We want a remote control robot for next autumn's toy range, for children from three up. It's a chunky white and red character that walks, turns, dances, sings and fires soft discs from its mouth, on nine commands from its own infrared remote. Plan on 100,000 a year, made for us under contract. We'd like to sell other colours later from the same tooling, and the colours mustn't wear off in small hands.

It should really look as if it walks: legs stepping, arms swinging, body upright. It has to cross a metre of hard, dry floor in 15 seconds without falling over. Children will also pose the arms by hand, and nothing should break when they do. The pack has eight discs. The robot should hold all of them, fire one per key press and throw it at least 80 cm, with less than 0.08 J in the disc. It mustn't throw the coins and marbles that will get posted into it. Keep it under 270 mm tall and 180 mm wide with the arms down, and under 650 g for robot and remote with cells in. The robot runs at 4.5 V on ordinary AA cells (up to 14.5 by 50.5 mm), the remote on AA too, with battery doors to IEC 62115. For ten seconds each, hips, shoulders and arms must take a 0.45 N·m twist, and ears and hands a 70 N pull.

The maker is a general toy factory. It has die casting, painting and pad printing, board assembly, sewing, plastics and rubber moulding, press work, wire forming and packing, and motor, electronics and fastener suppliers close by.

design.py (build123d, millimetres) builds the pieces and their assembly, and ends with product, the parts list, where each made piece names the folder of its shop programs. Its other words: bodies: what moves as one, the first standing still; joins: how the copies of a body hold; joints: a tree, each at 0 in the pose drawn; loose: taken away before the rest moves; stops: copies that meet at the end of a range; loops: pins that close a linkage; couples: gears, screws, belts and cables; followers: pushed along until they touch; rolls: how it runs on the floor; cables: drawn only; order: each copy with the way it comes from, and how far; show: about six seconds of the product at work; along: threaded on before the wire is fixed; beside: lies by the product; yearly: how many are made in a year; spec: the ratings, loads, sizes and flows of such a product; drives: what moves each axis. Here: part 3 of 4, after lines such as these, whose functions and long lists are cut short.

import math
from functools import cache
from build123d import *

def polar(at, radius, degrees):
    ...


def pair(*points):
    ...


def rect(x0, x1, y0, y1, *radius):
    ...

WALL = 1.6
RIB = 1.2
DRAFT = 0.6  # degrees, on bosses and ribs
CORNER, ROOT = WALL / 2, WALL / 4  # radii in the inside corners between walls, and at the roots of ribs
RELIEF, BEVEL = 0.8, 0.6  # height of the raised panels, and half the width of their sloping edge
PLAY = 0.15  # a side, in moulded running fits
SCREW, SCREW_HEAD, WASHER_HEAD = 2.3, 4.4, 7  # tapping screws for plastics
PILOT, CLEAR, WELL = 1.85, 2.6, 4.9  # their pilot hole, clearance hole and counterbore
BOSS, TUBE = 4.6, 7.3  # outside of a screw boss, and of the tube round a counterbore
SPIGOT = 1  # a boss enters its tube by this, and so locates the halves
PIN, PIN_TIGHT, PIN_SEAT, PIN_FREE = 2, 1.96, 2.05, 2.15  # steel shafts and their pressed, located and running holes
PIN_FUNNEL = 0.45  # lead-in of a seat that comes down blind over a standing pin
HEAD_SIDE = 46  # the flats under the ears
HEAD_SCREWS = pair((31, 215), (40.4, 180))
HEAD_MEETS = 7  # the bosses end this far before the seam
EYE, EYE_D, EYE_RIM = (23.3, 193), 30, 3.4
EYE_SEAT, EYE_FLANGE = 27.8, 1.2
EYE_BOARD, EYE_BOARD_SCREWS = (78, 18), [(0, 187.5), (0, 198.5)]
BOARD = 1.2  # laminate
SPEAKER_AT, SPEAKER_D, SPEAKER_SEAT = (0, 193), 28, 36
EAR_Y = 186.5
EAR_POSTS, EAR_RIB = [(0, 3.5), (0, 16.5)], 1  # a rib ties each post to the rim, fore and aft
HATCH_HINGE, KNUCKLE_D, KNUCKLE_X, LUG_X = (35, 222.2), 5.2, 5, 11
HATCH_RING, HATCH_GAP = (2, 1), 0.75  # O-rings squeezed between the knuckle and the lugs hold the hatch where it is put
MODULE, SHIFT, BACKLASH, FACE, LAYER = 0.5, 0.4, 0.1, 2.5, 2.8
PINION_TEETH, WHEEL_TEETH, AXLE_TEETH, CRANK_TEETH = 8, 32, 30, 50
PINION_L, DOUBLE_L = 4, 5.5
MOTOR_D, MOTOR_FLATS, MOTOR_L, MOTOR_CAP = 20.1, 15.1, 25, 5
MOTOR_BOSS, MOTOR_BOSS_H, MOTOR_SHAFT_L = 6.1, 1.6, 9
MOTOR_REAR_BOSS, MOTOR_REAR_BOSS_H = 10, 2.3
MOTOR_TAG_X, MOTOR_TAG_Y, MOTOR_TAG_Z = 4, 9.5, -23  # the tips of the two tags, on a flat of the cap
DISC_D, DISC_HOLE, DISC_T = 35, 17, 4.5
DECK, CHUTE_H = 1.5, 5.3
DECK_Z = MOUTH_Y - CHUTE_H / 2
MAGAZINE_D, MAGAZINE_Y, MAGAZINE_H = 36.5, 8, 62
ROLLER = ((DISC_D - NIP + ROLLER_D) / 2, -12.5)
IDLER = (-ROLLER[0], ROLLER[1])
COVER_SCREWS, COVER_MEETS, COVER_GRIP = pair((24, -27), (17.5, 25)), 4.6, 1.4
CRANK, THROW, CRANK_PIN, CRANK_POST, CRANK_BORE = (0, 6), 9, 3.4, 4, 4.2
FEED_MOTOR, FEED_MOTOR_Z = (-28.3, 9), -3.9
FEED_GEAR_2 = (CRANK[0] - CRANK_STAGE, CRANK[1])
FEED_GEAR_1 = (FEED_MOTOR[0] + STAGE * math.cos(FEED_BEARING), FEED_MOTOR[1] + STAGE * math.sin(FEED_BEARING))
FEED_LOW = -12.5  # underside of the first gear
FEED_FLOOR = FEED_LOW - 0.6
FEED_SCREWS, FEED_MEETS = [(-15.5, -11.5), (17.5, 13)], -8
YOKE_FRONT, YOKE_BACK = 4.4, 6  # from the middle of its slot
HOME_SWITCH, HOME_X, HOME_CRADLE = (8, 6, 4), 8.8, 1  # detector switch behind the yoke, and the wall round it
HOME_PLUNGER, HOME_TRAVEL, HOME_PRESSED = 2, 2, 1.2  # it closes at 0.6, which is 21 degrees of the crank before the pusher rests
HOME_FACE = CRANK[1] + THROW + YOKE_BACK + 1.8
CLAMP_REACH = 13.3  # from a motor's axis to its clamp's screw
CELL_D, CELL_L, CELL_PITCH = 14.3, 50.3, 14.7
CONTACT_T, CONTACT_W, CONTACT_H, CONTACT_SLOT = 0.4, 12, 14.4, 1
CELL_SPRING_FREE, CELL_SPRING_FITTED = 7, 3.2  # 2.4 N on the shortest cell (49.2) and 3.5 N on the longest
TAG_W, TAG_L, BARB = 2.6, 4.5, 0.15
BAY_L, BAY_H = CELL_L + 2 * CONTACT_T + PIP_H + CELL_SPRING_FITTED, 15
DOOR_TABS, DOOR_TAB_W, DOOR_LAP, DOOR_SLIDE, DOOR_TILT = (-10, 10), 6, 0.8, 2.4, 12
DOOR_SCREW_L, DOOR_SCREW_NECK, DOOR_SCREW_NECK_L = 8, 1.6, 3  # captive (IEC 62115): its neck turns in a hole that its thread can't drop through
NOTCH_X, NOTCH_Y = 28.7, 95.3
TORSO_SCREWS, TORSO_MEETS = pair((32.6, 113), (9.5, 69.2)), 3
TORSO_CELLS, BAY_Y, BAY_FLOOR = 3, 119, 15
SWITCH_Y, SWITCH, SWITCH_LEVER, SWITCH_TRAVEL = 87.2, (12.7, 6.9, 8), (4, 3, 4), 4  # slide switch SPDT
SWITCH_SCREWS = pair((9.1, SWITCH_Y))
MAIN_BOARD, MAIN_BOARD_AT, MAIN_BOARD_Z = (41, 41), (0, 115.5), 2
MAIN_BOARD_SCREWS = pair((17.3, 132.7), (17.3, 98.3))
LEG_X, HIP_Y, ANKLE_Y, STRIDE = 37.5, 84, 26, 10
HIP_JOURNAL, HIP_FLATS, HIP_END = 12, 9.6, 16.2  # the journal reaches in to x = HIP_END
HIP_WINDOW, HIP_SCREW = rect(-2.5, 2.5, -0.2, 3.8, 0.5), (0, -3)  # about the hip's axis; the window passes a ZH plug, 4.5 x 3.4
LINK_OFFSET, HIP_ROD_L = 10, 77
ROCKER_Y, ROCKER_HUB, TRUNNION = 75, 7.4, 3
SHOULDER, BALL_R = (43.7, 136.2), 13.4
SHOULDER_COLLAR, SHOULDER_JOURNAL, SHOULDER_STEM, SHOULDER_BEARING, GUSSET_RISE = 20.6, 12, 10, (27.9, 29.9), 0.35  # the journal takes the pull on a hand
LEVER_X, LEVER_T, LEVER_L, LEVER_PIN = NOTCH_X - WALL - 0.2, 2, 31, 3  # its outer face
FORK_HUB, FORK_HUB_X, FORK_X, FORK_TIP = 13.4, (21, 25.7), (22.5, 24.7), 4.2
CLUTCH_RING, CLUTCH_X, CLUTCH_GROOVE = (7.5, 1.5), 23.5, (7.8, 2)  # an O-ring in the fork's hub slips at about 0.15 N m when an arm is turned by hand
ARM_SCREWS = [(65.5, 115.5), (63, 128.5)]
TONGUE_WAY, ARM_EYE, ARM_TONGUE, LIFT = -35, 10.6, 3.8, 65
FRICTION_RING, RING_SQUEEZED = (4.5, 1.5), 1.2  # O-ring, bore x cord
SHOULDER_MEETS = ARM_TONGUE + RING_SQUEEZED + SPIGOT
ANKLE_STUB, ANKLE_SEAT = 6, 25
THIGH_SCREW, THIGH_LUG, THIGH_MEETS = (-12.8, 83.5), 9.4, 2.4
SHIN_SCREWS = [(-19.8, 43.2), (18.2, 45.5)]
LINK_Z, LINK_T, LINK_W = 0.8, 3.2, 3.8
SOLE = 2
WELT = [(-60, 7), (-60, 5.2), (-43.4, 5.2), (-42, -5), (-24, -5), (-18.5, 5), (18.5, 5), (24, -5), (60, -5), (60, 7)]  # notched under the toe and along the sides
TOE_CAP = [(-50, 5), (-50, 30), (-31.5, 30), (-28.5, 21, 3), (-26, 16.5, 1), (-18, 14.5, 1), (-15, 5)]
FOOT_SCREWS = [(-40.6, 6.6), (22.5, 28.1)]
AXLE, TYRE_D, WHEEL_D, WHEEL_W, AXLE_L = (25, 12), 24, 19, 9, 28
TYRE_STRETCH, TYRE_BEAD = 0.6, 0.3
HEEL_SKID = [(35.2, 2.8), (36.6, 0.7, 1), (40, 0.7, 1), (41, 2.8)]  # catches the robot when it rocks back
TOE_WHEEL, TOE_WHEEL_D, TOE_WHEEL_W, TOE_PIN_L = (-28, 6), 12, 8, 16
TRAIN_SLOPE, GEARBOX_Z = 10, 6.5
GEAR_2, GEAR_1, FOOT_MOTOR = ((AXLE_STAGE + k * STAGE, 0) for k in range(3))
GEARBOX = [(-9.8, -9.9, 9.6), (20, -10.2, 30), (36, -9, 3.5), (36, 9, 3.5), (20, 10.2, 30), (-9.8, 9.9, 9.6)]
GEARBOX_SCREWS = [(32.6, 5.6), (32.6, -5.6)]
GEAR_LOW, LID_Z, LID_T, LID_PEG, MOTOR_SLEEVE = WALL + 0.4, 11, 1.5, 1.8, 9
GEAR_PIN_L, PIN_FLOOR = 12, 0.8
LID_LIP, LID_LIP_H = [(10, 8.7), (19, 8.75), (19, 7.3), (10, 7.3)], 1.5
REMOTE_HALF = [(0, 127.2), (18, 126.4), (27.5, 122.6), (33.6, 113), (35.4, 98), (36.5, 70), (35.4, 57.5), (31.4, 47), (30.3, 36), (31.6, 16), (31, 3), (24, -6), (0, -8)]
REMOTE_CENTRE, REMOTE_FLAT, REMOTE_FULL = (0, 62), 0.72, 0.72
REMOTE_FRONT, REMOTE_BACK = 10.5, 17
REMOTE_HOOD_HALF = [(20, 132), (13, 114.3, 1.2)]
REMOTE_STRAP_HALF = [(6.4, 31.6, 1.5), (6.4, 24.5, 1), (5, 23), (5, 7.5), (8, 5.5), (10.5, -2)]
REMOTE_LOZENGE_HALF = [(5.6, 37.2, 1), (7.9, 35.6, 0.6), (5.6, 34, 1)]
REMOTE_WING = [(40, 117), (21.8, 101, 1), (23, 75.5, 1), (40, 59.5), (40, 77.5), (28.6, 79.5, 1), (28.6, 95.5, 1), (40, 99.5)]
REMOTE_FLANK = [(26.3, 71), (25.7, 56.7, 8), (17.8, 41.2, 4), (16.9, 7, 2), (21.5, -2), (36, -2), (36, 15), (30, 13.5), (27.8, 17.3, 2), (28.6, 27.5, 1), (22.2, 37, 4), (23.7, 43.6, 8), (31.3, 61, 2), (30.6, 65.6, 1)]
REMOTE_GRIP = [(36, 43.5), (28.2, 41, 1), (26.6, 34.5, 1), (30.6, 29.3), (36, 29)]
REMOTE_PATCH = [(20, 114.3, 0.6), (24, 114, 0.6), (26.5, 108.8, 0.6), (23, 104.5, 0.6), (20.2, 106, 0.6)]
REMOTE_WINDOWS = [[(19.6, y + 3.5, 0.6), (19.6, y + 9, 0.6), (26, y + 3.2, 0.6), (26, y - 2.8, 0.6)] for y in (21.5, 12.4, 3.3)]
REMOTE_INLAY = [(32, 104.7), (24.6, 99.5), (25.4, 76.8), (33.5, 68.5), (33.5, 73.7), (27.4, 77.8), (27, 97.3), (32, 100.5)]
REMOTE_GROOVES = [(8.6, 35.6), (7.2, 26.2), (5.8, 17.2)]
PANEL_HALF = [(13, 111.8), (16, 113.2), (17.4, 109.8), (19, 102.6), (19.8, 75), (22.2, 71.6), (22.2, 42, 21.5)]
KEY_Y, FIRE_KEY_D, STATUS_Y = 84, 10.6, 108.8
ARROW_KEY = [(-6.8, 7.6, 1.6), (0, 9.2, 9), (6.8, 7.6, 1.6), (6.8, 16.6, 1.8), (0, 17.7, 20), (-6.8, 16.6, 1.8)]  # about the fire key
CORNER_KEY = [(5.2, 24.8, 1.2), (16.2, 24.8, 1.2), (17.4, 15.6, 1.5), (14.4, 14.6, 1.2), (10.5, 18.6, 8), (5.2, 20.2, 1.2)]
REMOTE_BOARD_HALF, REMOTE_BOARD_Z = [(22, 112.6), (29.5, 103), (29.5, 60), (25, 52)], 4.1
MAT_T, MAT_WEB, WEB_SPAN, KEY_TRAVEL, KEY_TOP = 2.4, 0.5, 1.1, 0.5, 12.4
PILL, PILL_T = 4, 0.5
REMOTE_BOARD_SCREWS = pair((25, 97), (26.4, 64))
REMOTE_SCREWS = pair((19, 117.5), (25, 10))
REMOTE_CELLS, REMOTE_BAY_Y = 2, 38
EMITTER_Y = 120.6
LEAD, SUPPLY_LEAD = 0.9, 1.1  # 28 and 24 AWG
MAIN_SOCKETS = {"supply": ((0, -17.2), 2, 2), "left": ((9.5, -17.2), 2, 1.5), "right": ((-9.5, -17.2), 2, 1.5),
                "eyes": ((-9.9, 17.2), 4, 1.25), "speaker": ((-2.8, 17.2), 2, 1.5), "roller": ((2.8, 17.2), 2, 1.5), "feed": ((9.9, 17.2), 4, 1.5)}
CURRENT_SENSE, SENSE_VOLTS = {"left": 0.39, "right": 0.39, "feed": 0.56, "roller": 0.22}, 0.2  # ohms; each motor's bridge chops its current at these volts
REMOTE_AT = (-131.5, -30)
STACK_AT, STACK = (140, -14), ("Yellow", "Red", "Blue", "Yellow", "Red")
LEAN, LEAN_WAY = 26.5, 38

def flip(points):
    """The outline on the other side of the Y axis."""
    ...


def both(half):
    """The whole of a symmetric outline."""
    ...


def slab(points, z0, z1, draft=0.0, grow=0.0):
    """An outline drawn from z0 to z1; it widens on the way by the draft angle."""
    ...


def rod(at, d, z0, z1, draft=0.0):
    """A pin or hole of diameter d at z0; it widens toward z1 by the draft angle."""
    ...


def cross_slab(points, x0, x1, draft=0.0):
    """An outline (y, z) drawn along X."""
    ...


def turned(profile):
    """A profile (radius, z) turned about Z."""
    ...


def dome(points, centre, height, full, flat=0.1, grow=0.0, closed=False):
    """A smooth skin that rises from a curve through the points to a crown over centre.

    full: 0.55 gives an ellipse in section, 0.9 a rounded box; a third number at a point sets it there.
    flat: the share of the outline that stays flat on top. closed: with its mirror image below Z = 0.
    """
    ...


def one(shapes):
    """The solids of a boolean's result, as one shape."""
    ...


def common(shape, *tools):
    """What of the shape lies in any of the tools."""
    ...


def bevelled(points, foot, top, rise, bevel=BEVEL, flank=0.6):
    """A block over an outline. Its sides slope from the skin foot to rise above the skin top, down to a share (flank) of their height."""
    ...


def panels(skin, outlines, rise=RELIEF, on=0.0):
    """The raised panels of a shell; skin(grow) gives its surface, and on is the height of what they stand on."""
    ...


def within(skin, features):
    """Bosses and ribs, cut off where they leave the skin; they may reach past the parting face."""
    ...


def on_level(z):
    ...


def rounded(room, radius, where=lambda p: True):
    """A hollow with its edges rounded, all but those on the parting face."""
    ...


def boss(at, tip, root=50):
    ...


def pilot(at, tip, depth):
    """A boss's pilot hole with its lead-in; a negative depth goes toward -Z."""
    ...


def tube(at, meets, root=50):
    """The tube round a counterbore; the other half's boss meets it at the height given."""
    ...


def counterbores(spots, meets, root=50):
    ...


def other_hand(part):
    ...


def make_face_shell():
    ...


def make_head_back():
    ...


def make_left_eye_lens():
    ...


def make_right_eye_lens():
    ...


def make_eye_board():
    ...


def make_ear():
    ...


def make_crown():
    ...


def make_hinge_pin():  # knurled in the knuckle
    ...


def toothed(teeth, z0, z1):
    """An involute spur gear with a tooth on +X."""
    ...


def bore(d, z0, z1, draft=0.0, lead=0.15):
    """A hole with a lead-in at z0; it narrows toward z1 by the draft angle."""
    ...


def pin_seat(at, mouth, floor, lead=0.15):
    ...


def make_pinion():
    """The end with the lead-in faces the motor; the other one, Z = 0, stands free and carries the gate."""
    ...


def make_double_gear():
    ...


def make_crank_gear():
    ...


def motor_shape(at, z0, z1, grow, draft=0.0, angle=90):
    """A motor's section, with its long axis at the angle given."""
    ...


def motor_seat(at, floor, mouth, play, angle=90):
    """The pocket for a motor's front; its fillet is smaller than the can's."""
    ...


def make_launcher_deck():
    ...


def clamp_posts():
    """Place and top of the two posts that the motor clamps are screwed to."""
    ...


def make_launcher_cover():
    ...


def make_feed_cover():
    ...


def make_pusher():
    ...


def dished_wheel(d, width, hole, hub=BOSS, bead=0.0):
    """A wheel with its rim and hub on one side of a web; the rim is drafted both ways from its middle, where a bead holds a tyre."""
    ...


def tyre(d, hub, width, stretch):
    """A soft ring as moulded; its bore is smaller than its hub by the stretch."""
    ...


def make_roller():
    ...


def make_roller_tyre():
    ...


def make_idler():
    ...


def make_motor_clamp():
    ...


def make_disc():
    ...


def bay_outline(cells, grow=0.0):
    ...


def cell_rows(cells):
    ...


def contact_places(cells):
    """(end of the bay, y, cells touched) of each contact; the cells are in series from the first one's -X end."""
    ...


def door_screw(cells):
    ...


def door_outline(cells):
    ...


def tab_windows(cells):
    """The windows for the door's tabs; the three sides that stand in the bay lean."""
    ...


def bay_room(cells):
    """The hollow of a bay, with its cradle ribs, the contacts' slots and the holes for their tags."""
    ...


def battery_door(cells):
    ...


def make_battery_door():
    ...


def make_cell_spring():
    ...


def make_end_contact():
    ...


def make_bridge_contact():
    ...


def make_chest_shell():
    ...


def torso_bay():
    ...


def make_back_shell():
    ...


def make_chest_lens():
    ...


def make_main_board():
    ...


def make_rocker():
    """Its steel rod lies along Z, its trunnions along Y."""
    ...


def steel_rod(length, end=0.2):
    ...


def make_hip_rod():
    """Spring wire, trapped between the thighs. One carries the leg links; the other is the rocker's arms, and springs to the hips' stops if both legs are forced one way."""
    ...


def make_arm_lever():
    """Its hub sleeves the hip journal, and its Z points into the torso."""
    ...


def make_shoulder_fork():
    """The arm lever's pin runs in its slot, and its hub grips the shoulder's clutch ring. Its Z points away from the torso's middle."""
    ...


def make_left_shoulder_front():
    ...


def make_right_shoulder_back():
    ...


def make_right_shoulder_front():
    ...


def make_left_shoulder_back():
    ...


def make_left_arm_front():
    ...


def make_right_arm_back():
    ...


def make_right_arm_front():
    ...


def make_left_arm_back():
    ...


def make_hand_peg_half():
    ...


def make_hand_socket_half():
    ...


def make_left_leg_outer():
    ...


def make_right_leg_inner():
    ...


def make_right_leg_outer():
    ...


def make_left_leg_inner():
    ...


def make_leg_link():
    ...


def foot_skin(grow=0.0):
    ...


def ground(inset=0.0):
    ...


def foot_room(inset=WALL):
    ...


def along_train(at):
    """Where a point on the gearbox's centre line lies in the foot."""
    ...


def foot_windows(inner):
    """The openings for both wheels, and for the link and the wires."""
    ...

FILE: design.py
def foot_half(inner):
    ankle = (0, ANKLE_Y)
    with BuildPart() as half:
        add(foot_skin())
        add(panels(foot_skin, [TOE_CAP], 0.4))
        add(common(foot_skin(0.9), slab(WELT, -1, 35, -DRAFT)))
        add(Pos(*ankle) * turned([(0, 20), (4.6, 20), (4.5, ANKLE_SEAT - 0.2), (ANKLE_STUB / 2, ANKLE_SEAT - 0.2), (ANKLE_STUB / 2, 27.7, 0.4), (0, 27.7)]))
        add([ground(), rounded(foot_room(), CORNER), rod(ankle, 3, 26.3, 19, DRAFT), *foot_windows(inner)], mode=Mode.SUBTRACT)
        add(slab(HEEL_SKID, 0, 5, -1))
    return half.part


def toe_bearing():
    x, y = TOE_WHEEL
    return slab([(x - BOSS / 2, y + BOSS / 2, 2.2), (x - BOSS / 2, SOLE), (x + BOSS / 2, SOLE), (x + BOSS / 2, y + BOSS / 2, 2.2)], TOE_WHEEL_W / 2 + 0.5, 30, 1)


def toe_corner(z):
    """Joins the toe's boss or tube to the front wall and the sole."""
    x, y = FOOT_SCREWS[0]
    return slab(rect(x - 8, x + 1.4, SOLE, y + 1.4), z, 30, DRAFT)


def toe_pin_hole():
    return Pos(*TOE_WHEEL) * bore(PIN_FREE + 0.1, TOE_WHEEL_W / 2 + 0.5, TOE_PIN_L / 2 + 0.3, 1)


@cache
def make_left_foot_outer():
    lid, pegs = GEARBOX_Z + LID_Z + LID_T, [along_train(at) for at in (GEAR_1, GEAR_2)]
    with BuildPart() as half:
        add(foot_half(False))
        add(within(foot_room(WALL / 2), [toe_bearing(), toe_corner(0), *[boss(at, -SPIGOT) for at in FOOT_SCREWS], *[rod(at, TUBE, lid + 0.05, 30, DRAFT) for at in pegs]]))
        add([toe_pin_hole(), *[pilot(at, -SPIGOT, 11) for at in FOOT_SCREWS], *[Pos(*at) * bore(BOSS + 0.1, lid + 0.05, lid + 3) for at in pegs]], mode=Mode.SUBTRACT)
    return half.part


@cache
def make_right_foot_inner():
    motor, motor_end, post = along_train(FOOT_MOTOR), MOTOR_L - GEARBOX_Z + 0.05, (LINK_OFFSET, ANKLE_Y)
    wheel_side = WHEEL_W - GEARBOX_Z + 0.6
    inside = [toe_bearing(), toe_corner(0), boss(AXLE, wheel_side), rod(motor, MOTOR_REAR_BOSS + 2.8, motor_end, 30, DRAFT), rod(post, 6.4, LINK_Z + LINK_T + PLAY, 30, DRAFT),
              slab(rect(LINK_OFFSET - RIB / 2, LINK_OFFSET + RIB / 2, ANKLE_Y, 45), 10, 30, DRAFT)]
    with BuildPart() as half:
        add(foot_half(True))
        add(within(foot_room(WALL / 2), inside + [tube(at, SPIGOT) for at in FOOT_SCREWS]))
        add(rod(post, BOSS, LINK_Z - PLAY, LINK_Z + LINK_T + 1))
        add([toe_pin_hole(), Pos(*AXLE) * bore(PIN_FREE + 0.2, wheel_side, 18, 0.8), Pos(*motor) * bore(MOTOR_REAR_BOSS + 0.25, motor_end, motor_end + 3.8, DRAFT)], mode=Mode.SUBTRACT)
        add([pilot(post, LINK_Z - PLAY, 17), *counterbores(FOOT_SCREWS, SPIGOT)], mode=Mode.SUBTRACT)
    return half.part


def make_right_foot_outer():
    return other_hand(make_left_foot_outer())


def make_left_foot_inner():
    return other_hand(make_right_foot_inner())


def make_gearbox_case():
    with BuildPart() as case:
        add(slab(GEARBOX, 0, LID_Z, -DRAFT))
        add(motor_shape(FOOT_MOTOR, -MOTOR_SLEEVE, 0, PLAY + RIB, DRAFT, 0))
        add(motor_shape(FOOT_MOTOR, 0, WALL, PLAY + RIB + 0.1, 0, 0))
        add(rounded(slab(GEARBOX, WALL, LID_Z + 1, DRAFT, -RIB - 0.2), RIB / 2, on_level(WALL)), mode=Mode.SUBTRACT)
        add([rod(at, BOSS + 0.5, LID_Z, WALL, DRAFT) for at in GEARBOX_SCREWS] + [rod(at, BOSS, WALL, GEAR_LOW - 0.1) for at in (GEAR_1, GEAR_2)])
        add([rod(polar(GEAR_2, 5.5, angle), 2.4, GEAR_LOW + LAYER - 0.15, WALL, DRAFT) for angle in (110, -110)])  # they carry the second gear
        add([motor_seat(FOOT_MOTOR, 0, -MOTOR_SLEEVE - 1, 0.08, 0), rod(FOOT_MOTOR, MOTOR_BOSS + 0.1, -1, WALL + 0.1)], mode=Mode.SUBTRACT)
        add([pin_seat(at, GEAR_LOW - 0.1, PIN_FLOOR) for at in (GEAR_1, GEAR_2)] + [bore(PIN_FREE, 0, GEAR_LOW)], mode=Mode.SUBTRACT)
        add([pilot(at, LID_Z, -8.5) for at in GEARBOX_SCREWS], mode=Mode.SUBTRACT)
    return case.part


def make_gearbox_lid():
    bosses = [(at, d, GEAR_LOW + k * LAYER + DOUBLE_L + 0.2 - LID_Z) for k, (at, d) in enumerate(((GEAR_1, BOSS), (GEAR_2, BOSS - 0.6)))]
    with BuildPart() as lid:
        add(slab(GEARBOX, 0, LID_T, grow=-0.4))
        add([Pos(*at) * turned([(0, 1), (BOSS / 2, 1), (BOSS / 2, LID_T + LID_PEG, 0.4), (0, LID_T + LID_PEG)]) for at in (GEAR_1, GEAR_2)])  # they locate it in the foot
        add([rod(at, d, 0.5, z, -DRAFT) for at, d, z in bosses])
        add([slab(points, 0, -LID_LIP_H, -8) for points in (LID_LIP, [(x, -y) for x, y in LID_LIP])])  # they lead it into the case
        add([pin_seat(at, z, PIN_FLOOR + GEAR_PIN_L + 0.15 - LID_Z, PIN_FUNNEL) for at, _, z in bosses] + [bore(PIN_FREE, 0, 3, lead=0.3)], mode=Mode.SUBTRACT)
        with Locations([(*at, LID_T) for at in GEARBOX_SCREWS]):
            Hole(CLEAR / 2)
    return lid.part


def make_axle_gear():
    with BuildPart() as gear:
        add(toothed(AXLE_TEETH, 0, FACE))
        add(rod((0, 0), 6, FACE, FACE + 0.6))
        add(bore(PIN_TIGHT, 0, FACE + 1), mode=Mode.SUBTRACT)
    return gear.part


def make_axle():  # knurled under the gear and the wheel
    return steel_rod(AXLE_L)


def make_drive_wheel():
    return dished_wheel(WHEEL_D, WHEEL_W, PIN_TIGHT, 5.2, TYRE_BEAD)


def make_drive_tyre():
    return tyre(TYRE_D, WHEEL_D, WHEEL_W - 1, TYRE_STRETCH)


def make_toe_wheel():
    return dished_wheel(TOE_WHEEL_D, TOE_WHEEL_W, PIN_FREE + 0.05)


# ======== Remote ========
@cache
def remote_skin(depth, grow=0.0):
    return dome(both(REMOTE_HALF), REMOTE_CENTRE, depth, REMOTE_FULL, REMOTE_FLAT, grow)


def remote_end(inset=0.0):
    return slab(rect(-50, 50, -20, inset), -1, 25, DRAFT)


@cache
def remote_room(depth, inset=WALL):
    return one(remote_skin(depth, -inset).cut(remote_end(inset)))


def emitter_seat():
    """The half hole and groove that trap the infrared lamp."""
    return Pos(0, EMITTER_Y) * Rot(-90, 0, 0) * turned([(0, -2), (2, -2), (2, -0.1), (3.05, -0.1), (3.05, 1.1), (2.6, 1.1), (2.6, 12), (0, 12)])


def emitter_rib():
    return slab(rect(-4.4, 4.4, EMITTER_Y - 1.3, EMITTER_Y + 2.3), 0, 20, DRAFT)

def make_remote_front():
    skin = lambda grow=0.0: remote_skin(REMOTE_FRONT, grow)
    sides = [REMOTE_WING, REMOTE_FLANK, REMOTE_GRIP, REMOTE_PATCH]
    pads = panels(skin, [both(REMOTE_STRAP_HALF), both(REMOTE_LOZENGE_HALF), *sides, *map(flip, sides)])
    hollows = [bevelled(points, skin(), skin(), RELIEF, -BEVEL / 2) for window in [*REMOTE_WINDOWS, REMOTE_INLAY] for points in (window, flip(window))]
    bosses = [boss(at, -SPIGOT) for at in REMOTE_SCREWS] + [boss(at, REMOTE_BOARD_Z) for at in REMOTE_BOARD_SCREWS]
    with BuildPart() as shell:
        add(skin())
        add(one(pads.cut(*hollows)))
        add(panels(skin, [both(REMOTE_HOOD_HALF)], 1.4))
        add([cross_slab([(y, REMOTE_FRONT - 0.4), (y + 0.6, REMOTE_FRONT + 0.2), (y - 0.6, REMOTE_FRONT + 0.2)], side * x, side * 15.8) for x, y in REMOTE_GROOVES for side in (1, -1)], mode=Mode.SUBTRACT)
        add([remote_end(), rounded(remote_room(REMOTE_FRONT), CORNER), slab(both(PANEL_HALF), 5, 15, grow=0.1), slab(both(PANEL_HALF), 5, REMOTE_FRONT - WALL - 0.08, grow=1.35)], mode=Mode.SUBTRACT)
        add(within(remote_room(REMOTE_FRONT, WALL / 2), bosses + [emitter_rib()]))
        add([emitter_seat(), *[pilot(at, -SPIGOT, 8) for at in REMOTE_SCREWS], *[pilot(at, REMOTE_BOARD_Z, 5.3) for at in REMOTE_BOARD_SCREWS]], mode=Mode.SUBTRACT)
    return shell.part


def remote_bay():
    return Pos(0, REMOTE_BAY_Y, REMOTE_BACK - WALL - BAY_H) * Rot(0, 0, 90)


def door_recess(z0, z1, grow=0.0):
    """The door's outline, with the room in which it slides."""
    slid = [(p[0], p[1] + DOOR_SLIDE * (p[1] > 0), *p[2:]) for p in door_outline(REMOTE_CELLS)]
    return slab(slid, z0, z1, grow=PLAY + grow)


def make_remote_back():
    bay, screw = remote_bay(), door_screw(REMOTE_CELLS)
    box = [slab(bay_outline(REMOTE_CELLS, WALL - 0.2), -WALL, BAY_H + 3, DRAFT), door_recess(BAY_H - WALL, BAY_H + 3, RIB), boss(screw, BAY_H - 8.2, BAY_H)]
    with BuildPart() as shell:
        add(remote_skin(REMOTE_BACK))
        add([remote_end(), rounded(remote_room(REMOTE_BACK), CORNER)], mode=Mode.SUBTRACT)
        add(within(remote_room(REMOTE_BACK, WALL / 2), [bay * part for part in box] + [emitter_rib(), *[tube(at, SPIGOT) for at in REMOTE_SCREWS]]))
        add([bay * cut for cut in (door_recess(BAY_H, BAY_H + 3), bay_room(REMOTE_CELLS), *tab_windows(REMOTE_CELLS), pilot(screw, BAY_H, -7))], mode=Mode.SUBTRACT)
        add([emitter_seat(), *counterbores(REMOTE_SCREWS, SPIGOT)], mode=Mode.SUBTRACT)
    return shell.part


def make_remote_door():
    return battery_door(REMOTE_CELLS)


def key_outlines():
    """The four arrow keys and the four corner keys."""
    arrows = [[(*polar((0, KEY_Y), math.hypot(x, y), math.degrees(math.atan2(y, x)) + turn), r) for x, y, r in ARROW_KEY] for turn in range(0, 360, 90)]
    return arrows + [[(u * x, KEY_Y + v * y, r) for x, y, r in CORNER_KEY] for u in (1, -1) for v in (1, -1)]


def key_centres():
    return [(0, KEY_Y), *[polar((0, KEY_Y), 13.2, turn) for turn in range(90, 450, 90)], *pair((13.2, KEY_Y + 21.4), (13.2, KEY_Y - 21.4))]


def keys(z0, z1, grow=0.0, draft=0.0):
    return [slab(points, z0, z1, draft, grow) for points in key_outlines()] + [rod((0, KEY_Y), FIRE_KEY_D + 2 * grow, z0, z1, draft)]


def make_key_panel():
    shape, under, mat = both(PANEL_HALF), REMOTE_FRONT - WALL, REMOTE_BOARD_Z + MAT_T
    with BuildPart() as panel:
        add(slab(shape, under - 0.2, REMOTE_FRONT - 0.2, -1))
        add(slab(shape, mat, under - 0.1, -1, 1.2))  # flange
        add(slab(shape, mat - 1, under - 0.2, grow=-0.7), mode=Mode.SUBTRACT)
        add(rod((0, STATUS_Y), 5, REMOTE_FRONT - 1, REMOTE_FRONT + 0.3))
        add([*keys(mat - 1, KEY_TOP, 0.25), rod((0, STATUS_Y), 3.2, mat, KEY_TOP)], mode=Mode.SUBTRACT)
    return panel.part


def make_key_mat():
    """Silicone of 40 Shore A: a key closes at about 2.5 N."""
    base, top = REMOTE_BOARD_Z, REMOTE_BOARD_Z + MAT_T
    with BuildPart() as mat:
        add(slab(both(PANEL_HALF), base, top, grow=1.2))
        add(keys(top, KEY_TOP, draft=-1))
        chamfer(mat.edges().group_by(Axis.Z)[-1], 0.4)
        add([*keys(base - 1, top - MAT_WEB, WEB_SPAN), rod((0, STATUS_Y), 4.2, base - 1, top + 1)], mode=Mode.SUBTRACT)
        add([rod(at, PILL, base + KEY_TRAVEL + PILL_T, top - MAT_WEB) for at in key_centres()])  # each is cured onto a carbon pill
    return mat.part


def make_remote_board():
    """Its parts face the remote's back."""
    with BuildPart() as board:
        add(slab([(x, y - KEY_Y) for x, y in both(REMOTE_BOARD_HALF)], 0, BOARD))
        with Locations([(x, y - KEY_Y, BOARD) for x, y in REMOTE_BOARD_SCREWS]):
            Hole(CLEAR / 2)
        with Locations([(x, STATUS_Y - KEY_Y, BOARD) for x in (-1.27, 1.27)]):
            Hole(0.45)
    return board.part


# ======== Bought parts ========
def tapping_screw(length, flange=0.0, neck=0.0):
    head = [(flange / 2, 0), (flange / 2, 0.6), (SCREW_HEAD / 2, 0.6)] if flange else [(SCREW_HEAD / 2, 0)]
    point = [(0.25, -length), (SCREW / 2, 1.8 - length), (SCREW / 2, 0)]
    captive = [(0.7, -length), (SCREW / 2, 0.7 - length), (SCREW / 2, -neck), (DOOR_SCREW_NECK / 2, -neck), (DOOR_SCREW_NECK / 2, 0)]
    with BuildPart() as screw:
        add(turned([(0, -length), *(captive if neck else point), *head, (SCREW_HEAD / 2, 1.1), (1.45, 1.9), (0, 1.9)]))
        with Locations((0, 0, 1.9)):
            Box(2.2, 0.5, 1.6, mode=Mode.SUBTRACT)
            Box(0.5, 2.2, 1.6, mode=Mode.SUBTRACT)
    return screw.part


def make_motor():
    with BuildPart() as motor:
        add(motor_shape((0, 0), MOTOR_CAP - MOTOR_L, 0, 0, angle=0))
        fillet(motor.faces().sort_by(Axis.Z)[-1].edges(), 0.9)
        add(motor_shape((0, 0), -MOTOR_L, MOTOR_CAP - MOTOR_L, -0.5, angle=0))
        add([rod((0, 0), MOTOR_BOSS, 0, MOTOR_BOSS_H), rod((0, 0), MOTOR_REAR_BOSS, -MOTOR_L, -MOTOR_L - MOTOR_REAR_BOSS_H)])
        add(rod((0, 0), PIN + 0.04, -2.6, 2), mode=Mode.SUBTRACT)
        with Locations([(x, MOTOR_TAG_Y, MOTOR_TAG_Z) for x in (-MOTOR_TAG_X, MOTOR_TAG_X)]):
            Box(2, 3, 0.4, align=(Align.CENTER, Align.MAX, Align.CENTER))
    return motor.part


def make_motor_shaft():
    with BuildPart() as shaft:
        add(turned([(0, -2.5), (PIN / 2, -2.5), (PIN / 2, MOTOR_SHAFT_L - 0.2), (PIN / 2 - 0.2, MOTOR_SHAFT_L), (0, MOTOR_SHAFT_L)]))
    return shaft.part


def make_speaker():
    r = SPEAKER_D / 2
    with BuildPart() as speaker:
        add(turned([(0, -1.1), (4.9, -2), (11.2, -0.6), (r - 2, -0.6), (r - 2, 0), (r, 0), (r, -1.1), (11.7, -1.1), (11.4, -3.1), (6.75, -3.1), (6.75, -5, 0.5), (0, -5)]))
        with Locations((0, -8.9, -3.4)):
            Box(5.1, 3.6, 0.6)  # terminals
    return speaker.part


def make_switch():
    length, width, height = SWITCH
    with BuildPart() as body:
        Box(length, width, height, align=(Align.CENTER, Align.CENTER, Align.MIN))
        with Locations((0, 0, height)):
            Box(SWITCH_LEVER[0] + SWITCH_TRAVEL + 0.1, SWITCH_LEVER[1] + 0.2, 2, mode=Mode.SUBTRACT)
        with Locations([(x, 0, -1.6) for x in (-4.7, 0, 4.7)]):
            Box(1.2, 0.4, 3.2)
    return body.part


def make_switch_lever():
    with BuildPart() as lever:
        with Locations((-SWITCH_TRAVEL / 2, 0, SWITCH[2] - 0.95)):
            Box(*SWITCH_LEVER[:2], SWITCH_LEVER[2] + 0.95, align=(Align.CENTER, Align.CENTER, Align.MIN))
    return lever.part


def make_home_switch():
    """The face that its plunger stands out of is Z = 0, and its tags point to -Z."""
    width, length, height = HOME_SWITCH
    with BuildPart() as body:
        Box(width, height, length, align=(Align.CENTER, Align.CENTER, Align.MAX))
        Box(HOME_PLUNGER + 0.1, HOME_PLUNGER + 0.1, 4 * HOME_TRAVEL, mode=Mode.SUBTRACT)
        with Locations([(x, 0, -length) for x in (-1.75, 1.75)]):
            Box(1, 0.3, 2.6, align=(Align.CENTER, Align.CENTER, Align.MAX))
    return body.part


def make_home_plunger():
    reach = HOME_FACE - CRANK[1] - THROW - YOKE_BACK
    with BuildPart() as plunger:
        with Locations((0, 0, reach)):
            Box(HOME_PLUNGER, HOME_PLUNGER, reach + HOME_PRESSED + HOME_TRAVEL, align=(Align.CENTER, Align.CENTER, Align.MAX))
    return plunger.part


def make_carbon_pill():
    with BuildPart() as pill:
        Cylinder(PILL / 2, PILL_T, align=(Align.CENTER, Align.CENTER, Align.MIN))
    return pill.part


def make_cell():
    r = CELL_D / 2
    with BuildPart() as cell:
        add(turned([(0, 0), (r - 0.4, 0), (r, 0.5), (r, CELL_L - 1.7), (r - 0.4, CELL_L - 1.2), (2.55, CELL_L - 1.2), (2.55, CELL_L), (0, CELL_L)]))
    return cell.part


def lamp(d, height):
    with BuildPart() as led:
        add(turned([(0, 0), (d / 2 + 0.4, 0), (d / 2 + 0.4, 1), (d / 2, 1), (d / 2, height, d / 2 - 0.1), (0, height)]))
        with Locations([(x, 0, -2) for x in (-1.27, 1.27)]):
            Box(0.5, 0.5, 4)
    return led.part


def o_ring(inside, cord):
    with BuildPart() as ring:
        Torus((inside + cord) / 2, cord / 2)
    return ring.part


# ======== Places ========
X, Y, Z = Vector(1, 0, 0), Vector(0, 1, 0), Vector(0, 0, 1)
SIDES = {"left": 1, "right": -1}
FRONT = Location(Plane.XZ)
BACK = Rot(0, 0, 180) * FRONT
OVER = Rot(180, 0, 0)
LAUNCHER = Pos(0, 0, DECK_Z)
REMOTE, REMOTE_REAR = (Pos(*REMOTE_AT) * half for half in (FRONT, BACK))
BAYS = ((BACK * torso_bay(), TORSO_CELLS), (REMOTE_REAR * remote_bay(), REMOTE_CELLS))


def facing(side, x, y=0.0, z=0.0):
    """A piece's Z toward +x or -x, and its Y up."""
    return Location(Plane((x, y, z), x_dir=Y * side, z_dir=X * side))


def in_leg(side, inner):
    """The place of a leg's or a foot's inner or outer half."""
    return facing(-side if inner else side, side * LEG_X)


def on_leg(side, inner, at, z):
    """A place at (y, z), so far from the leg's seam, facing the inner or the outer side."""
    way = -side if inner else side
    return facing(way, side * LEG_X + way * z, *at)


def gearbox(side, at=(0, 0), z=0.0, angle=0.0):
    train = Vector(0, *polar((0, 0), 1, 180 - TRAIN_SLOPE))
    return Location(Plane((side * (LEG_X + GEARBOX_Z), *AXLE), x_dir=train, z_dir=X * side)) * Pos(*at, z) * Rot(0, 0, angle)


def meshed(centres, teeth, first):
    """The angle of each shaft of a train, from its last wheel back to the motor, at which the teeth fall into each other's gaps."""
    angles = [first]
    for a, b, count in zip(centres, centres[1:], teeth):
        way = math.degrees(math.atan2(b[1] - a[1], b[0] - a[0]))
        angles.append(way + 180 - (180 - count * (way - angles[-1])) / PINION_TEETH)
    return angles


FOOT_ANGLES = meshed([(0, 0), GEAR_2, GEAR_1, FOOT_MOTOR], (AXLE_TEETH, WHEEL_TEETH, WHEEL_TEETH), 0)
FEED_ANGLES = meshed([CRANK, FEED_GEAR_2, FEED_GEAR_1, FEED_MOTOR], (CRANK_TEETH, WHEEL_TEETH, WHEEL_TEETH), 90)
MOTORS = [gearbox(1, FOOT_MOTOR, angle=180), gearbox(-1, FOOT_MOTOR), LAUNCHER * Pos(*FEED_MOTOR, FEED_MOTOR_Z) * Rot(0, 0, -90) * OVER]
LAUNCH_MOTOR = LAUNCHER * Pos(*ROLLER, CHUTE_H + DECK) * Rot(0, 0, 90) * OVER
HOME_PLACE = LAUNCHER * Pos(HOME_X, HOME_FACE, FEED_MOTOR_Z - DECK - 0.3 + HOME_SWITCH[2] / 2) * FRONT
EARS = [facing(side, side * HEAD_SIDE, 0, EAR_Y) for side in (1, -1)]
SWITCH_PLACE = BACK * Pos(0, SWITCH_Y, BAY_FLOOR + BAY_H + 0.1 - SWITCH[2])
MAIN_BOARD_PLACE = FRONT * Pos(*MAIN_BOARD_AT, MAIN_BOARD_Z)
EYE_BOARD_PLACE = FRONT * Pos(0, EYE[1], EYE_SEAT - EYE_FLANGE - BOARD)
REMOTE_BOARD_PLACE = REMOTE_REAR * Pos(0, KEY_Y, -REMOTE_BOARD_Z)
SPEAKER_PLACE = BACK * Pos(*SPEAKER_AT, SPEAKER_SEAT)
EMITTER = REMOTE * Pos(0, EMITTER_Y) * Rot(-90, 0, 0)


def contacts(count):
    return [bay * Location(Plane((side * BAY_L / 2, y, 0), x_dir=Y * -side, z_dir=X * -side)) for bay, cells in BAYS for side, y, n in contact_places(cells) if n == count]


def cell_places(along=CELL_SPRING_FITTED):
    """The place of each cell's minus end, or of the point so far from that end's contact."""
    return [bay * Pos(0, y, CELL_D / 2 + 0.02) * Rot(0, 90 * (-1) ** k, 0) * Pos(0, 0, CONTACT_T - BAY_L / 2 + along) for bay, cells in BAYS for k, y in enumerate(cell_rows(cells))]


def discs(colour):
    """The places of the discs of one colour: in the stack, before it, against it, and one in the magazine."""
    edge, rim = 1.3, DISC_D / 2 - 1.3
    leaning = Rot(0, 0, LEAN_WAY) * Pos(-DISC_D / 2 - edge - 2 * rim * math.cos(math.radians(LEAN)), 0, edge) * Rot(0, -LEAN, 0) * Pos(rim, 0, -edge)
    others = {"Yellow": Pos(*STACK_AT) * Pos(2, -DISC_D - 2), "Blue": Pos(*STACK_AT) * leaning, "Red": LAUNCHER * Pos(0, MAGAZINE_Y)}
    return [Pos(*STACK_AT, k * DISC_T) for k, name in enumerate(STACK) if name == colour] + [others[colour]]


def screws(half, spots, z, over=False):
    return [half * Pos(*at, z) * (OVER if over else Location()) for at in spots]


if __name__ == "__main__":
    long_screw, short_screw, washer_screw = tapping_screw(8), tapping_screw(6), tapping_screw(6, WASHER_HEAD)
    captive_screw, cell_spring, pill, fork = tapping_screw(DOOR_SCREW_L, neck=DOOR_SCREW_NECK_L), make_cell_spring(), make_carbon_pill(), make_shoulder_fork()
    ear, clamp, motor, motor_shaft, pinion, double_gear, disc, cell = (make() for make in (make_ear, make_motor_clamp, make_motor, make_motor_shaft, make_pinion, make_double_gear, make_disc, make_cell))
    peg_half, socket_half, lever, link, ring = make_hand_peg_half(), make_hand_socket_half(), make_arm_lever(), make_leg_link(), o_ring(*FRICTION_RING)
    case, lid, axle, axle_gear, wheel, wheel_tyre, toe_wheel = (make() for make in (make_gearbox_case, make_gearbox_lid, make_axle, make_axle_gear, make_drive_wheel, make_drive_tyre, make_toe_wheel))
    end_contact, bridge_contact, hip_rod, gear_pin, toe_pin = make_end_contact(), make_bridge_contact(), make_hip_rod(), steel_rod(GEAR_PIN_L), steel_rod(TOE_PIN_L)
    sides = SIDES.values()
    assembly = Compound(children=[
        BACK * make_back_shell(),  # Back shell-1
        FRONT * make_chest_shell(),  # Chest shell-1
        FRONT * make_chest_lens(),  # Chest lens-1
        *[place * long_screw for place in screws(BACK, TORSO_SCREWS, TORSO_MEETS + WALL)],  # Torso screw
        MAIN_BOARD_PLACE * make_main_board(),  # Main board-1
        *[place * short_screw for place in screws(FRONT, MAIN_BOARD_SCREWS, MAIN_BOARD_Z + BOARD)],  # Main board screw
        SWITCH_PLACE * make_switch(),  # Power switch-1
        SWITCH_PLACE * make_switch_lever(),  # Power switch lever-1
        *[place * washer_screw for place in screws(BACK, SWITCH_SCREWS, BAY_FLOOR + BAY_H + 0.1 - SWITCH[2], True)],  # Switch screw
        *[place * end_contact for place in contacts(1)],  # End contact
        *[place * bridge_contact for place in contacts(2)],  # Bridge contact
        *[place * cell_spring for place in cell_places(0)],  # Cell spring
        *[place * cell for place in cell_places()],  # Cell
        BAYS[0][0] * make_battery_door(),  # Battery door-1
        *[bay * Pos(*door_screw(cells), BAY_H + WALL) * captive_screw for bay, cells in BAYS],  # Door screw
        FRONT * make_face_shell(),  # Face shell-1
        BACK * make_head_back(),  # Head back-1
        *[place * long_screw for place in screws(BACK, HEAD_SCREWS, WALL - HEAD_MEETS)],  # Head screw
        FRONT * Pos(*EYE) * make_left_eye_lens(),  # Left eye lens-1
        FRONT * Pos(-EYE[0], EYE[1]) * make_right_eye_lens(),  # Right eye lens-1
        EYE_BOARD_PLACE * make_eye_board(),  # Eye board-1
        *[place * short_screw for place in screws(FRONT, EYE_BOARD_SCREWS, EYE_SEAT - EYE_FLANGE - BOARD, True)],  # Eye board screw
        SPEAKER_PLACE * make_speaker(),  # Speaker-1
        *[place * ear for place in EARS],  # Ear
        *[place * washer_screw for at in EARS for place in screws(at, EAR_POSTS, -WALL - PLAY, True)],  # Ear screw
        Location() * make_crown(),  # Crown-1
        facing(1, -LUG_X, *HATCH_HINGE) * make_hinge_pin(),  # Hinge pin-1
        *[facing(side, side * (KNUCKLE_X + HATCH_GAP / 2 - 0.06), *HATCH_HINGE) * o_ring(*HATCH_RING) for side in sides],  # Hatch ring
        LAUNCHER * make_launcher_deck(),  # Launcher deck-1
        LAUNCHER * make_launcher_cover(),  # Launcher cover-1
        *[place * short_screw for place in screws(LAUNCHER, COVER_SCREWS, COVER_MEETS + COVER_GRIP)],  # Launcher screw
        LAUNCHER * make_feed_cover(),  # Feed cover-1
        *[place * long_screw for place in screws(LAUNCHER, FEED_SCREWS, FEED_MEETS - WALL, True)],  # Feed screw
        HOME_PLACE * make_home_switch(),  # Home switch-1
        HOME_PLACE * make_home_plunger(),  # Home switch plunger-1
        LAUNCHER * make_pusher(),  # Pusher-1
        LAUNCHER * Pos(*CRANK, FEED_LOW + 2 * LAYER) * Rot(0, 0, FEED_ANGLES[0]) * make_crank_gear(),  # Crank gear-1
        LAUNCHER * Pos(*ROLLER, CHUTE_H - 0.45) * OVER * make_roller(),  # Roller-1
        LAUNCHER * Pos(*ROLLER, CHUTE_H - 0.45) * OVER * make_roller_tyre(),  # Roller tyre-1
        LAUNCHER * Pos(*IDLER, 0.35) * make_idler(),  # Idler-1
        LAUNCHER * Pos(*IDLER, CHUTE_H + DECK + 0.3 - 8) * steel_rod(8),  # Idler pin-1
        LAUNCHER * Pos(*FEED_GEAR_1, FEED_FLOOR - RIB) * steel_rod(10),  # Feed pin-1
        *[LAUNCHER * Pos(at[0], at[1] - CLAMP_REACH, z) * clamp for at, z in clamp_posts()],  # Motor clamp
        *[LAUNCHER * Pos(*at, z + WALL) * long_screw for at, z in clamp_posts()],  # Clamp screw
        *[place * motor for place in MOTORS],  # Motor
        *[place * motor_shaft for place in MOTORS],  # Motor shaft
        LAUNCH_MOTOR * motor,  # Launch motor-1
        LAUNCH_MOTOR * motor_shaft,  # Launch motor shaft-1
        *[gearbox(side, FOOT_MOTOR, MOTOR_BOSS_H + 0.2 + PINION_L, FOOT_ANGLES[3]) * OVER * pinion for side in sides],  # Pinion
        LAUNCHER * Pos(*FEED_MOTOR, FEED_LOW) * Rot(0, 0, FEED_ANGLES[3]) * pinion,  # Pinion-3
        *[gearbox(side, at, GEAR_LOW + k * LAYER, FOOT_ANGLES[2 - k]) * double_gear for side in sides for k, at in enumerate((GEAR_1, GEAR_2))],  # Double gear
        *[LAUNCHER * Pos(*at, FEED_LOW + k * LAYER) * Rot(0, 0, FEED_ANGLES[2 - k]) * double_gear for k, at in enumerate((FEED_GEAR_1, FEED_GEAR_2))],  # Double gear
        *[gearbox(side, at, PIN_FLOOR) * gear_pin for side in sides for at in (GEAR_1, GEAR_2)],  # Gear pin
        LAUNCHER * Pos(*FEED_GEAR_2, FEED_FLOOR - RIB) * gear_pin,  # Gear pin-5
        *[gearbox(side) * case for side in sides],  # Gearbox case
        *[gearbox(side, z=LID_Z) * lid for side in sides],  # Gearbox lid
        *[gearbox(side, at, LID_Z + LID_T) * long_screw for side in sides for at in GEARBOX_SCREWS],  # Gearbox screw
        *[gearbox(side, z=LID_Z + LID_T - AXLE_L) * axle for side in sides],  # Axle
        *[gearbox(side, z=GEAR_LOW + 2 * LAYER + 0.1, angle=FOOT_ANGLES[0]) * axle_gear for side in sides],  # Axle gear
        *[gearbox(side, z=-0.4) * OVER * wheel for side in sides],  # Drive wheel
        *[gearbox(side, z=-0.9) * OVER * wheel_tyre for side in sides],  # Drive tyre
        *[on_leg(side, False, TOE_WHEEL, -TOE_WHEEL_W / 2) * toe_wheel for side in sides],  # Toe wheel
        *[on_leg(side, False, TOE_WHEEL, -TOE_PIN_L / 2) * toe_pin for side in sides],  # Toe pin
        in_leg(1, False) * make_left_foot_outer(),  # Left foot outer-1
        in_leg(1, True) * make_left_foot_inner(),  # Left foot inner-1
        in_leg(-1, False) * make_right_foot_outer(),  # Right foot outer-1
        in_leg(-1, True) * make_right_foot_inner(),  # Right foot inner-1
        *[on_leg(side, True, at, SPIGOT + WALL) * long_screw for side in sides for at in FOOT_SCREWS],  # Foot screw
        *[on_leg(side, True, (LINK_OFFSET, ANKLE_Y), LINK_Z) * link for side in sides],  # Leg link
        *[on_leg(side, True, (LINK_OFFSET, ANKLE_Y), LINK_Z - PLAY) * OVER * washer_screw for side in sides],  # Link screw
        in_leg(1, False) * make_left_leg_outer(),  # Left leg outer-1
        in_leg(1, True) * make_left_leg_inner(),  # Left leg inner-1
        in_leg(-1, False) * make_right_leg_outer(),  # Right leg outer-1
        in_leg(-1, True) * make_right_leg_inner(),  # Right leg inner-1
        *[on_leg(side, True, at, SPIGOT + WALL) * long_screw for side in sides for at in SHIN_SCREWS],  # Shin screw
        *[on_leg(side, False, THIGH_SCREW, THIGH_MEETS) * long_screw for side in sides],  # Thigh screw
        *[facing(-side, side * LEVER_X, 0, HIP_Y) * lever for side in sides],  # Arm lever
        *[facing(-side, side * (HIP_END - WALL), 0, HIP_Y + HIP_SCREW[1]) * long_screw for side in sides],  # Lever screw
        *[facing(1, -HIP_ROD_L / 2, *at) * hip_rod for at in ((LINK_OFFSET, HIP_Y), (0, ROCKER_Y))],  # Hip rod
        facing(1, 0, 0, ROCKER_Y) * make_rocker(),  # Rocker-1
        FRONT * make_left_shoulder_front(),  # Left shoulder front-1
        BACK * make_left_shoulder_back(),  # Left shoulder back-1
        FRONT * make_right_shoulder_front(),  # Right shoulder front-1
        BACK * make_right_shoulder_back(),  # Right shoulder back-1
        *[place * ring for place in screws(BACK, pair(SHOULDER)[::-1], ARM_TONGUE + RING_SQUEEZED / 2)],  # Friction ring
        *[facing(side, 0, 0, SHOULDER[1]) * fork for side in sides],  # Shoulder fork
        *[facing(side, side * CLUTCH_X, 0, SHOULDER[1]) * o_ring(*CLUTCH_RING) for side in sides],  # Clutch ring
        *[place * long_screw for place in screws(BACK, pair(SHOULDER)[::-1], SHOULDER_MEETS + WALL)],  # Shoulder screw
        FRONT * make_left_arm_front(),  # Left arm front-1
        BACK * make_left_arm_back(),  # Left arm back-1
        FRONT * make_right_arm_front(),  # Right arm front-1
        BACK * make_right_arm_back(),  # Right arm back-1
        *[place * long_screw for place in screws(BACK, flip(ARM_SCREWS) + ARM_SCREWS, SPIGOT + WALL)],  # Arm screw
        *[half * peg_half for half in (FRONT, BACK)],  # Hand peg half
        *[half * socket_half for half in (BACK, FRONT)],  # Hand socket half
        REMOTE * make_remote_front(),  # Remote front-1
        REMOTE_REAR * make_remote_back(),  # Remote back-1
        BAYS[1][0] * make_remote_door(),  # Remote door-1
        REMOTE * make_key_panel(),  # Key panel-1
        REMOTE * make_key_mat(),  # Key mat-1
        *[REMOTE * Pos(*at, REMOTE_BOARD_Z + KEY_TRAVEL) * pill for at in key_centres()],  # Carbon pill
        REMOTE_BOARD_PLACE * make_remote_board(),  # Remote board-1
        REMOTE * Pos(0, STATUS_Y, REMOTE_BOARD_Z + 1.2) * lamp(3, 5.2),  # Status lamp-1
        EMITTER * lamp(5, 8.6),  # Infrared lamp-1
        *[place * short_screw for place in screws(REMOTE, REMOTE_BOARD_SCREWS, REMOTE_BOARD_Z - BOARD, True)],  # Remote board screw
        *[place * long_screw for place in screws(REMOTE_REAR, REMOTE_SCREWS, SPIGOT + WALL)],  # Remote screw
        *[place * disc for place in discs("Yellow")],  # Yellow disc
        *[place * disc for place in discs("Blue")],  # Blue disc
        *[place * disc for place in discs("Red")],  # Red disc
    ])


# ======== The product ========
WHITE, RED, LENS, NATURAL, BLACK = "#f4f3f6 plastic", "#e81c0c plastic", "#0d5068 plastic", "#efeadb plastic", "black plastic"
HAND = ("Left", "Right")


def made(material, finish, *names, **more):
    return {name: {"folder": name.lower().replace(" ", "_"), "material": material, "finish": finish, **more} for name in names}


def bought(what, *names, **more):
    return {name: {"bought": what, **more} for name in names}


def copies(name, *numbers):
    return [f"{name}-{n}" for n in numbers]


def hinge(name, on, at, axis, **more):
    return {"name": name, "type": "hinge", "on": on, "moves": name, "at": list(at), "axis": list(axis), **more}


def put(what, way=None, travel=30):
    return {"put": [what] if isinstance(what, str) else what, **({"from": list(way), "travel": travel} if way else {})}


def group(name, *steps):
    return {"group": name, "steps": list(steps)}


def geared(name, last, teeth, wheel, doubles, pinion):
    """The three meshes between a driven wheel and its motor."""
    shafts = [last, f"{name} gear 2", f"{name} gear 1", f"{name} motor"]
    gears = [wheel, *copies("Double gear", *reversed(doubles)), pinion]
    return [{"follows": shafts[k + 1], "drive": shafts[k], "ratio": -count / PINION_TEETH, "between": [gears[k + 1], gears[k]]} for k, count in enumerate((teeth, WHEEL_TEETH, WHEEL_TEETH))]


def drive(joint, line, by, winding, ratio=1, stages=0):
    """A stage passes nine tenths, and the peak is what the motor gives at its bridge's current limit."""
    rated, rpm, stalled, idle_amps, stalled_amps = winding
    gain, share = ratio * 0.9**stages, (SENSE_VOLTS / CURRENT_SENSE[line] - idle_amps) / (stalled_amps - idle_amps)
    return {"joint": joint, "by": by, "rated": round(rated * gain, 5), "peak": round(stalled * share * gain, 4), "speed": round(rpm * 6 / ratio)}


def terminals(place, row, z, rise, body="torso"):
    """Each pin of a row on a part, with the point at which its lead is clear of it."""
    (x, y), count, pitch = row
    return [[(body, (place * Pos(x + (k - (count - 1) / 2) * pitch, y, height)).position) for height in (z, z + rise)] for k in range(count)]

def plug(name):
    return terminals(MAIN_BOARD_PLACE, MAIN_SOCKETS[name], BOARD + 1, 7)


def motor_tags(place, body="torso", rise=3):
    return terminals(place * Pos(0, MOTOR_TAG_Y, MOTOR_TAG_Z) * Rot(-90, 0, 0), ((0, 0), 2, 2 * MOTOR_TAG_X), -1, rise, body)


def contact_tag(number):
    return [("torso", (contacts(1)[number - 1] * Pos(0, 1 - TAG_L, CONTACT_T)).position)]


def leads(colours, starts, way, ends, d=LEAD):
    """Leads that run side by side from terminal to terminal; the way is a list of (point, direction across[, body])."""
    along = lambda k: [(body[0] if body else "torso", Vector(at) + Vector(across).normalized() * (k - (len(colours) - 1) / 2) * (d + 0.1)) for at, across, *body in way]
    return [{"d": d, "finish": f"{colour} plastic", "through": [[body, list(at)] for body, at in start + along(k) + end[::-1]]} for k, (colour, start, end) in enumerate(zip(colours, starts, ends))]


def down_the_neck(lane, pins):
    """From the launcher's wire way to some pins at the main board's top; lane: the place across the bundle."""
    x = sum(pin[0][1].X for pin in pins) / len(pins)
    return [((31.5, 12.5 + lane * 0.8, 176), Y), ((31.5, 12.5 + lane * 0.8, 166), Y), ((28.5, 9.5 + lane, 157), Y), ((20, 4 + lane, 151.8), Y),
            ((9.5 + lane / 2, lane, 149), X + Y), ((5 + lane, -2.5, 143), X), (((x + 5 + lane) / 2, -6, 138.4), X), (((5 * x + 5 + lane) / 6, -11.5, 138.4), X), ((x, -14.8, 136.6), X)]


def head_leads(colours, starts, way, lane, pins, joins_at=0):
    return leads(colours, starts, way + down_the_neck(lane, pins)[joins_at:], pins)


def limb(name):
    """Bodies, joints and steps of one side's leg and arm."""
    s, title = SIDES[name], name.title()
    n, out = (3 - s) // 2, X * s
    two = (2 * n - 1, 2 * n)
    own = lambda *pieces: [f"{piece}-{n}" for piece in pieces]
    handed = lambda *pieces: [f"{title} {piece}-1" for piece in pieces]
    shaft = lambda at, z: gearbox(s, at, z).position
    link_x, shoulder = s * (LEG_X - LINK_Z - LINK_T / 2), (s * SHOULDER[0], 0, SHOULDER[1])
    bodies = {
        f"{name} hip": handed("leg outer", "leg inner") + own("Thigh screw", "Arm lever", "Lever screw") + copies("Shin screw", *two),
        f"{name} ankle": handed("foot outer", "foot inner") + own("Gearbox case", "Gearbox lid", "Motor", "Toe pin", "Link screw") + [c for piece in ("Foot screw", "Gearbox screw", "Gear pin") for c in copies(piece, *two)],
        f"{name} link": own("Leg link"),
        f"{name} wheel": own("Axle", "Axle gear", "Drive wheel", "Drive tyre"),
        f"{name} gear 2": copies("Double gear", two[1]),
        f"{name} gear 1": copies("Double gear", two[0]),
        f"{name} motor": own("Motor shaft", "Pinion"),
        f"{name} toe wheel": own("Toe wheel"),
        f"{name} shoulder": handed("shoulder front", "shoulder back") + own("Shoulder screw", "Friction ring", "Clutch ring"),
        f"{name} clutch": own("Shoulder fork"),
        f"{name} arm": handed("arm front", "arm back") + own("Hand peg half", "Hand socket half") + copies("Arm screw", *two),
    }
    joints = [
        hinge(f"{name} hip", "torso", (s * NOTCH_X, 0, HIP_Y), X, range=[-STRIDE, STRIDE], holds_by="load"),  # the foot's wheel moves and holds it
        hinge(f"{name} ankle", f"{name} hip", (s * LEG_X, 0, ANKLE_Y), X),
        hinge(f"{name} link", "torso", (link_x, LINK_OFFSET, HIP_Y), X),
        hinge(f"{name} wheel", f"{name} ankle", shaft((0, 0), 0), X),
        hinge(f"{name} gear 2", f"{name} ankle", shaft(GEAR_2, GEAR_LOW + LAYER + FACE), X),
        hinge(f"{name} gear 1", f"{name} ankle", shaft(GEAR_1, GEAR_LOW + FACE), X),
        hinge(f"{name} motor", f"{name} ankle", shaft(FOOT_MOTOR, 0), X),
        hinge(f"{name} toe wheel", f"{name} ankle", (s * LEG_X, *TOE_WHEEL), X),
        hinge(f"{name} shoulder", "torso", (s * sum(SHOULDER_BEARING) / 2, 0, SHOULDER[1]), X),
        hinge(f"{name} clutch", f"{name} shoulder", (s * CLUTCH_X, 0, SHOULDER[1]), X, holds_by=own("Clutch ring", "Shoulder fork"), after={f"{name} arm": LIFT}),  # lifted, the hand passes the ear
        hinge(f"{name} arm", f"{name} shoulder", shoulder, Y * -s, range=[0, LIFT], holds_by=own("Friction ring") + handed("arm back")),
    ]
    loops = [
        {"between": [f"{name} link", f"{name} ankle"], "at": [link_x, LINK_OFFSET, ANKLE_Y], "axis": list(X)},
        {"between": [f"{name} hip", "rocker"], "type": "slot", "at": [s * (NOTCH_X + 1.4), 0, ROCKER_Y], "axis": list(X),
         "along": list((out * (HIP_Y - ROCKER_Y) + Z * (NOTCH_X + 1.4)).normalized())},
        {"between": [f"{name} clutch", f"{name} hip"], "type": "slot", "at": [s * sum(FORK_X) / 2, 0, HIP_Y + LEVER_L], "axis": list(X), "along": list(Z)},
    ]
    stops = [{"joint": f"{name} hip", "at": at, "between": handed("leg inner") + own("Leg link")} for at in (-STRIDE, STRIDE)]
    stops += [{"joint": f"{name} arm", "at": at, "between": handed("arm front", "shoulder front")} for at in (0, LIFT)]
    joins = [[*own(a, b), "press"] for a, b in (("Pinion", "Motor shaft"), ("Axle gear", "Axle"), ("Drive wheel", "Axle"), ("Drive tyre", "Drive wheel"))]
    joins += [[*own("Hand peg half", "Hand socket half"), "glue"]]
    steps = [
        group(f"{name} motor", put(own("Motor", "Motor shaft")), put(own("Pinion"), out, 12)),
        group(f"{name} axle", put(own("Axle")), put(own("Axle gear"), out, 10)),
        group(f"{name} wheel", put(own("Drive wheel")), put(own("Drive tyre"), -out, 12)),
        group(f"{name} gearbox", put(own("Gearbox case")), put(copies("Gear pin", *two), out, 15), put(f"@{name} motor", -out, 25), *[put(gear, out, 15) for gear in copies("Double gear", *two)],
              put(f"@{name} axle", out, 32), put(own("Gearbox lid"), out, 10), put(copies("Gearbox screw", *two), out, 12), put(f"@{name} wheel", -out, 20)),
        group(f"{name} foot", put(handed("foot inner")), put(own("Leg link"), out, 15), put(own("Link screw"), out, 15), put(f"@{name} gearbox", out), put(own("Toe pin"), out, 15),
              put(own("Toe wheel"), out, 15), put(handed("foot outer"), out), put(copies("Foot screw", *two), -out, 35)),
        group(f"{name} leg", put(handed("leg inner")), put(f"@{name} foot", out, 35), put(handed("leg outer"), out, 35), put(copies("Shin screw", *two), -out, 35), put(own("Thigh screw"), out),
              put(own("Arm lever"), -out, 10), put(own("Lever screw"), -out, 15)),
        group(f"{name} hand", put(own("Hand socket half")), put(own("Hand peg half"), Y * -s, 10)),
        group(f"{name} arm", put(handed("arm front")), put(f"@{name} hand", Y, 20), put(handed("arm back"), Y, 15), put(copies("Arm screw", *two), Y, 22), put(handed("shoulder front"), -Y, 22),
              put(own("Friction ring"), Y, 15), put(handed("shoulder back"), Y, 18), put(own("Shoulder screw"), Y, 18), put(own("Clutch ring"), -out, 8), put(own("Shoulder fork"), -out, 10)),
    ]
    couples = geared(name, f"{name} wheel", AXLE_TEETH, f"Axle gear-{n}", two, f"Pinion-{n}")
    foot, leg = f"{name} ankle", f"{name} hip"
    way = [((s * 26, -2.5, 29.8), -Y, foot), ((s * 32, -2, 33), -Y, foot), ((s * 33.5, -1, 40), -Y, foot), ((s * 37, -4, 52), -Y, leg), ((s * 38, -5.5, 72), -Y, leg), ((s * 37.5, -2, 83), -Y, leg),
           *[((s * x, 0, HIP_Y + 2), -Y, leg) for x in (33.5, 28, 21, 14.5)], ((s * 11.6, -3.5, 88), -out - Y), ((s * 10.5, -11.5, 89.6), -out), ((s * 10, -15, 94), -out)]
    cables = leads(("red", "blue"), motor_tags(MOTORS[n - 1], foot, 1.8)[::-s], way, plug(name)[::-s])
    return {"bodies": bodies, "joints": joints, "loops": loops, "stops": stops, "joins": joins, "order": steps, "couples": couples, "cables": cables}


LEFT, RIGHT = limb("left"), limb("right")
MOTOR_NAME, LAUNCH_MOTOR_NAME = "brushed DC toy motor, FA-130 case, 6 V, 12500 rpm", "brushed DC toy motor, FA-130 case, 4.5 V, 15000 rpm"
SLOW, FAST = (0.00055, 7500, 0.0027, 0.12, 0.75), (0.0007, 12500, 0.0042, 0.2, 1.8)  # on 4.5 V: rated N m and rpm, stalled N m, idle and stalled amperes
SWITCH_NAME, HOME_NAME = "slide switch SPDT, 12.7 x 6.9, 4 mm travel, lever 4", "detector push switch 0.1 A, 8 x 6 x 4, 2 mm travel"
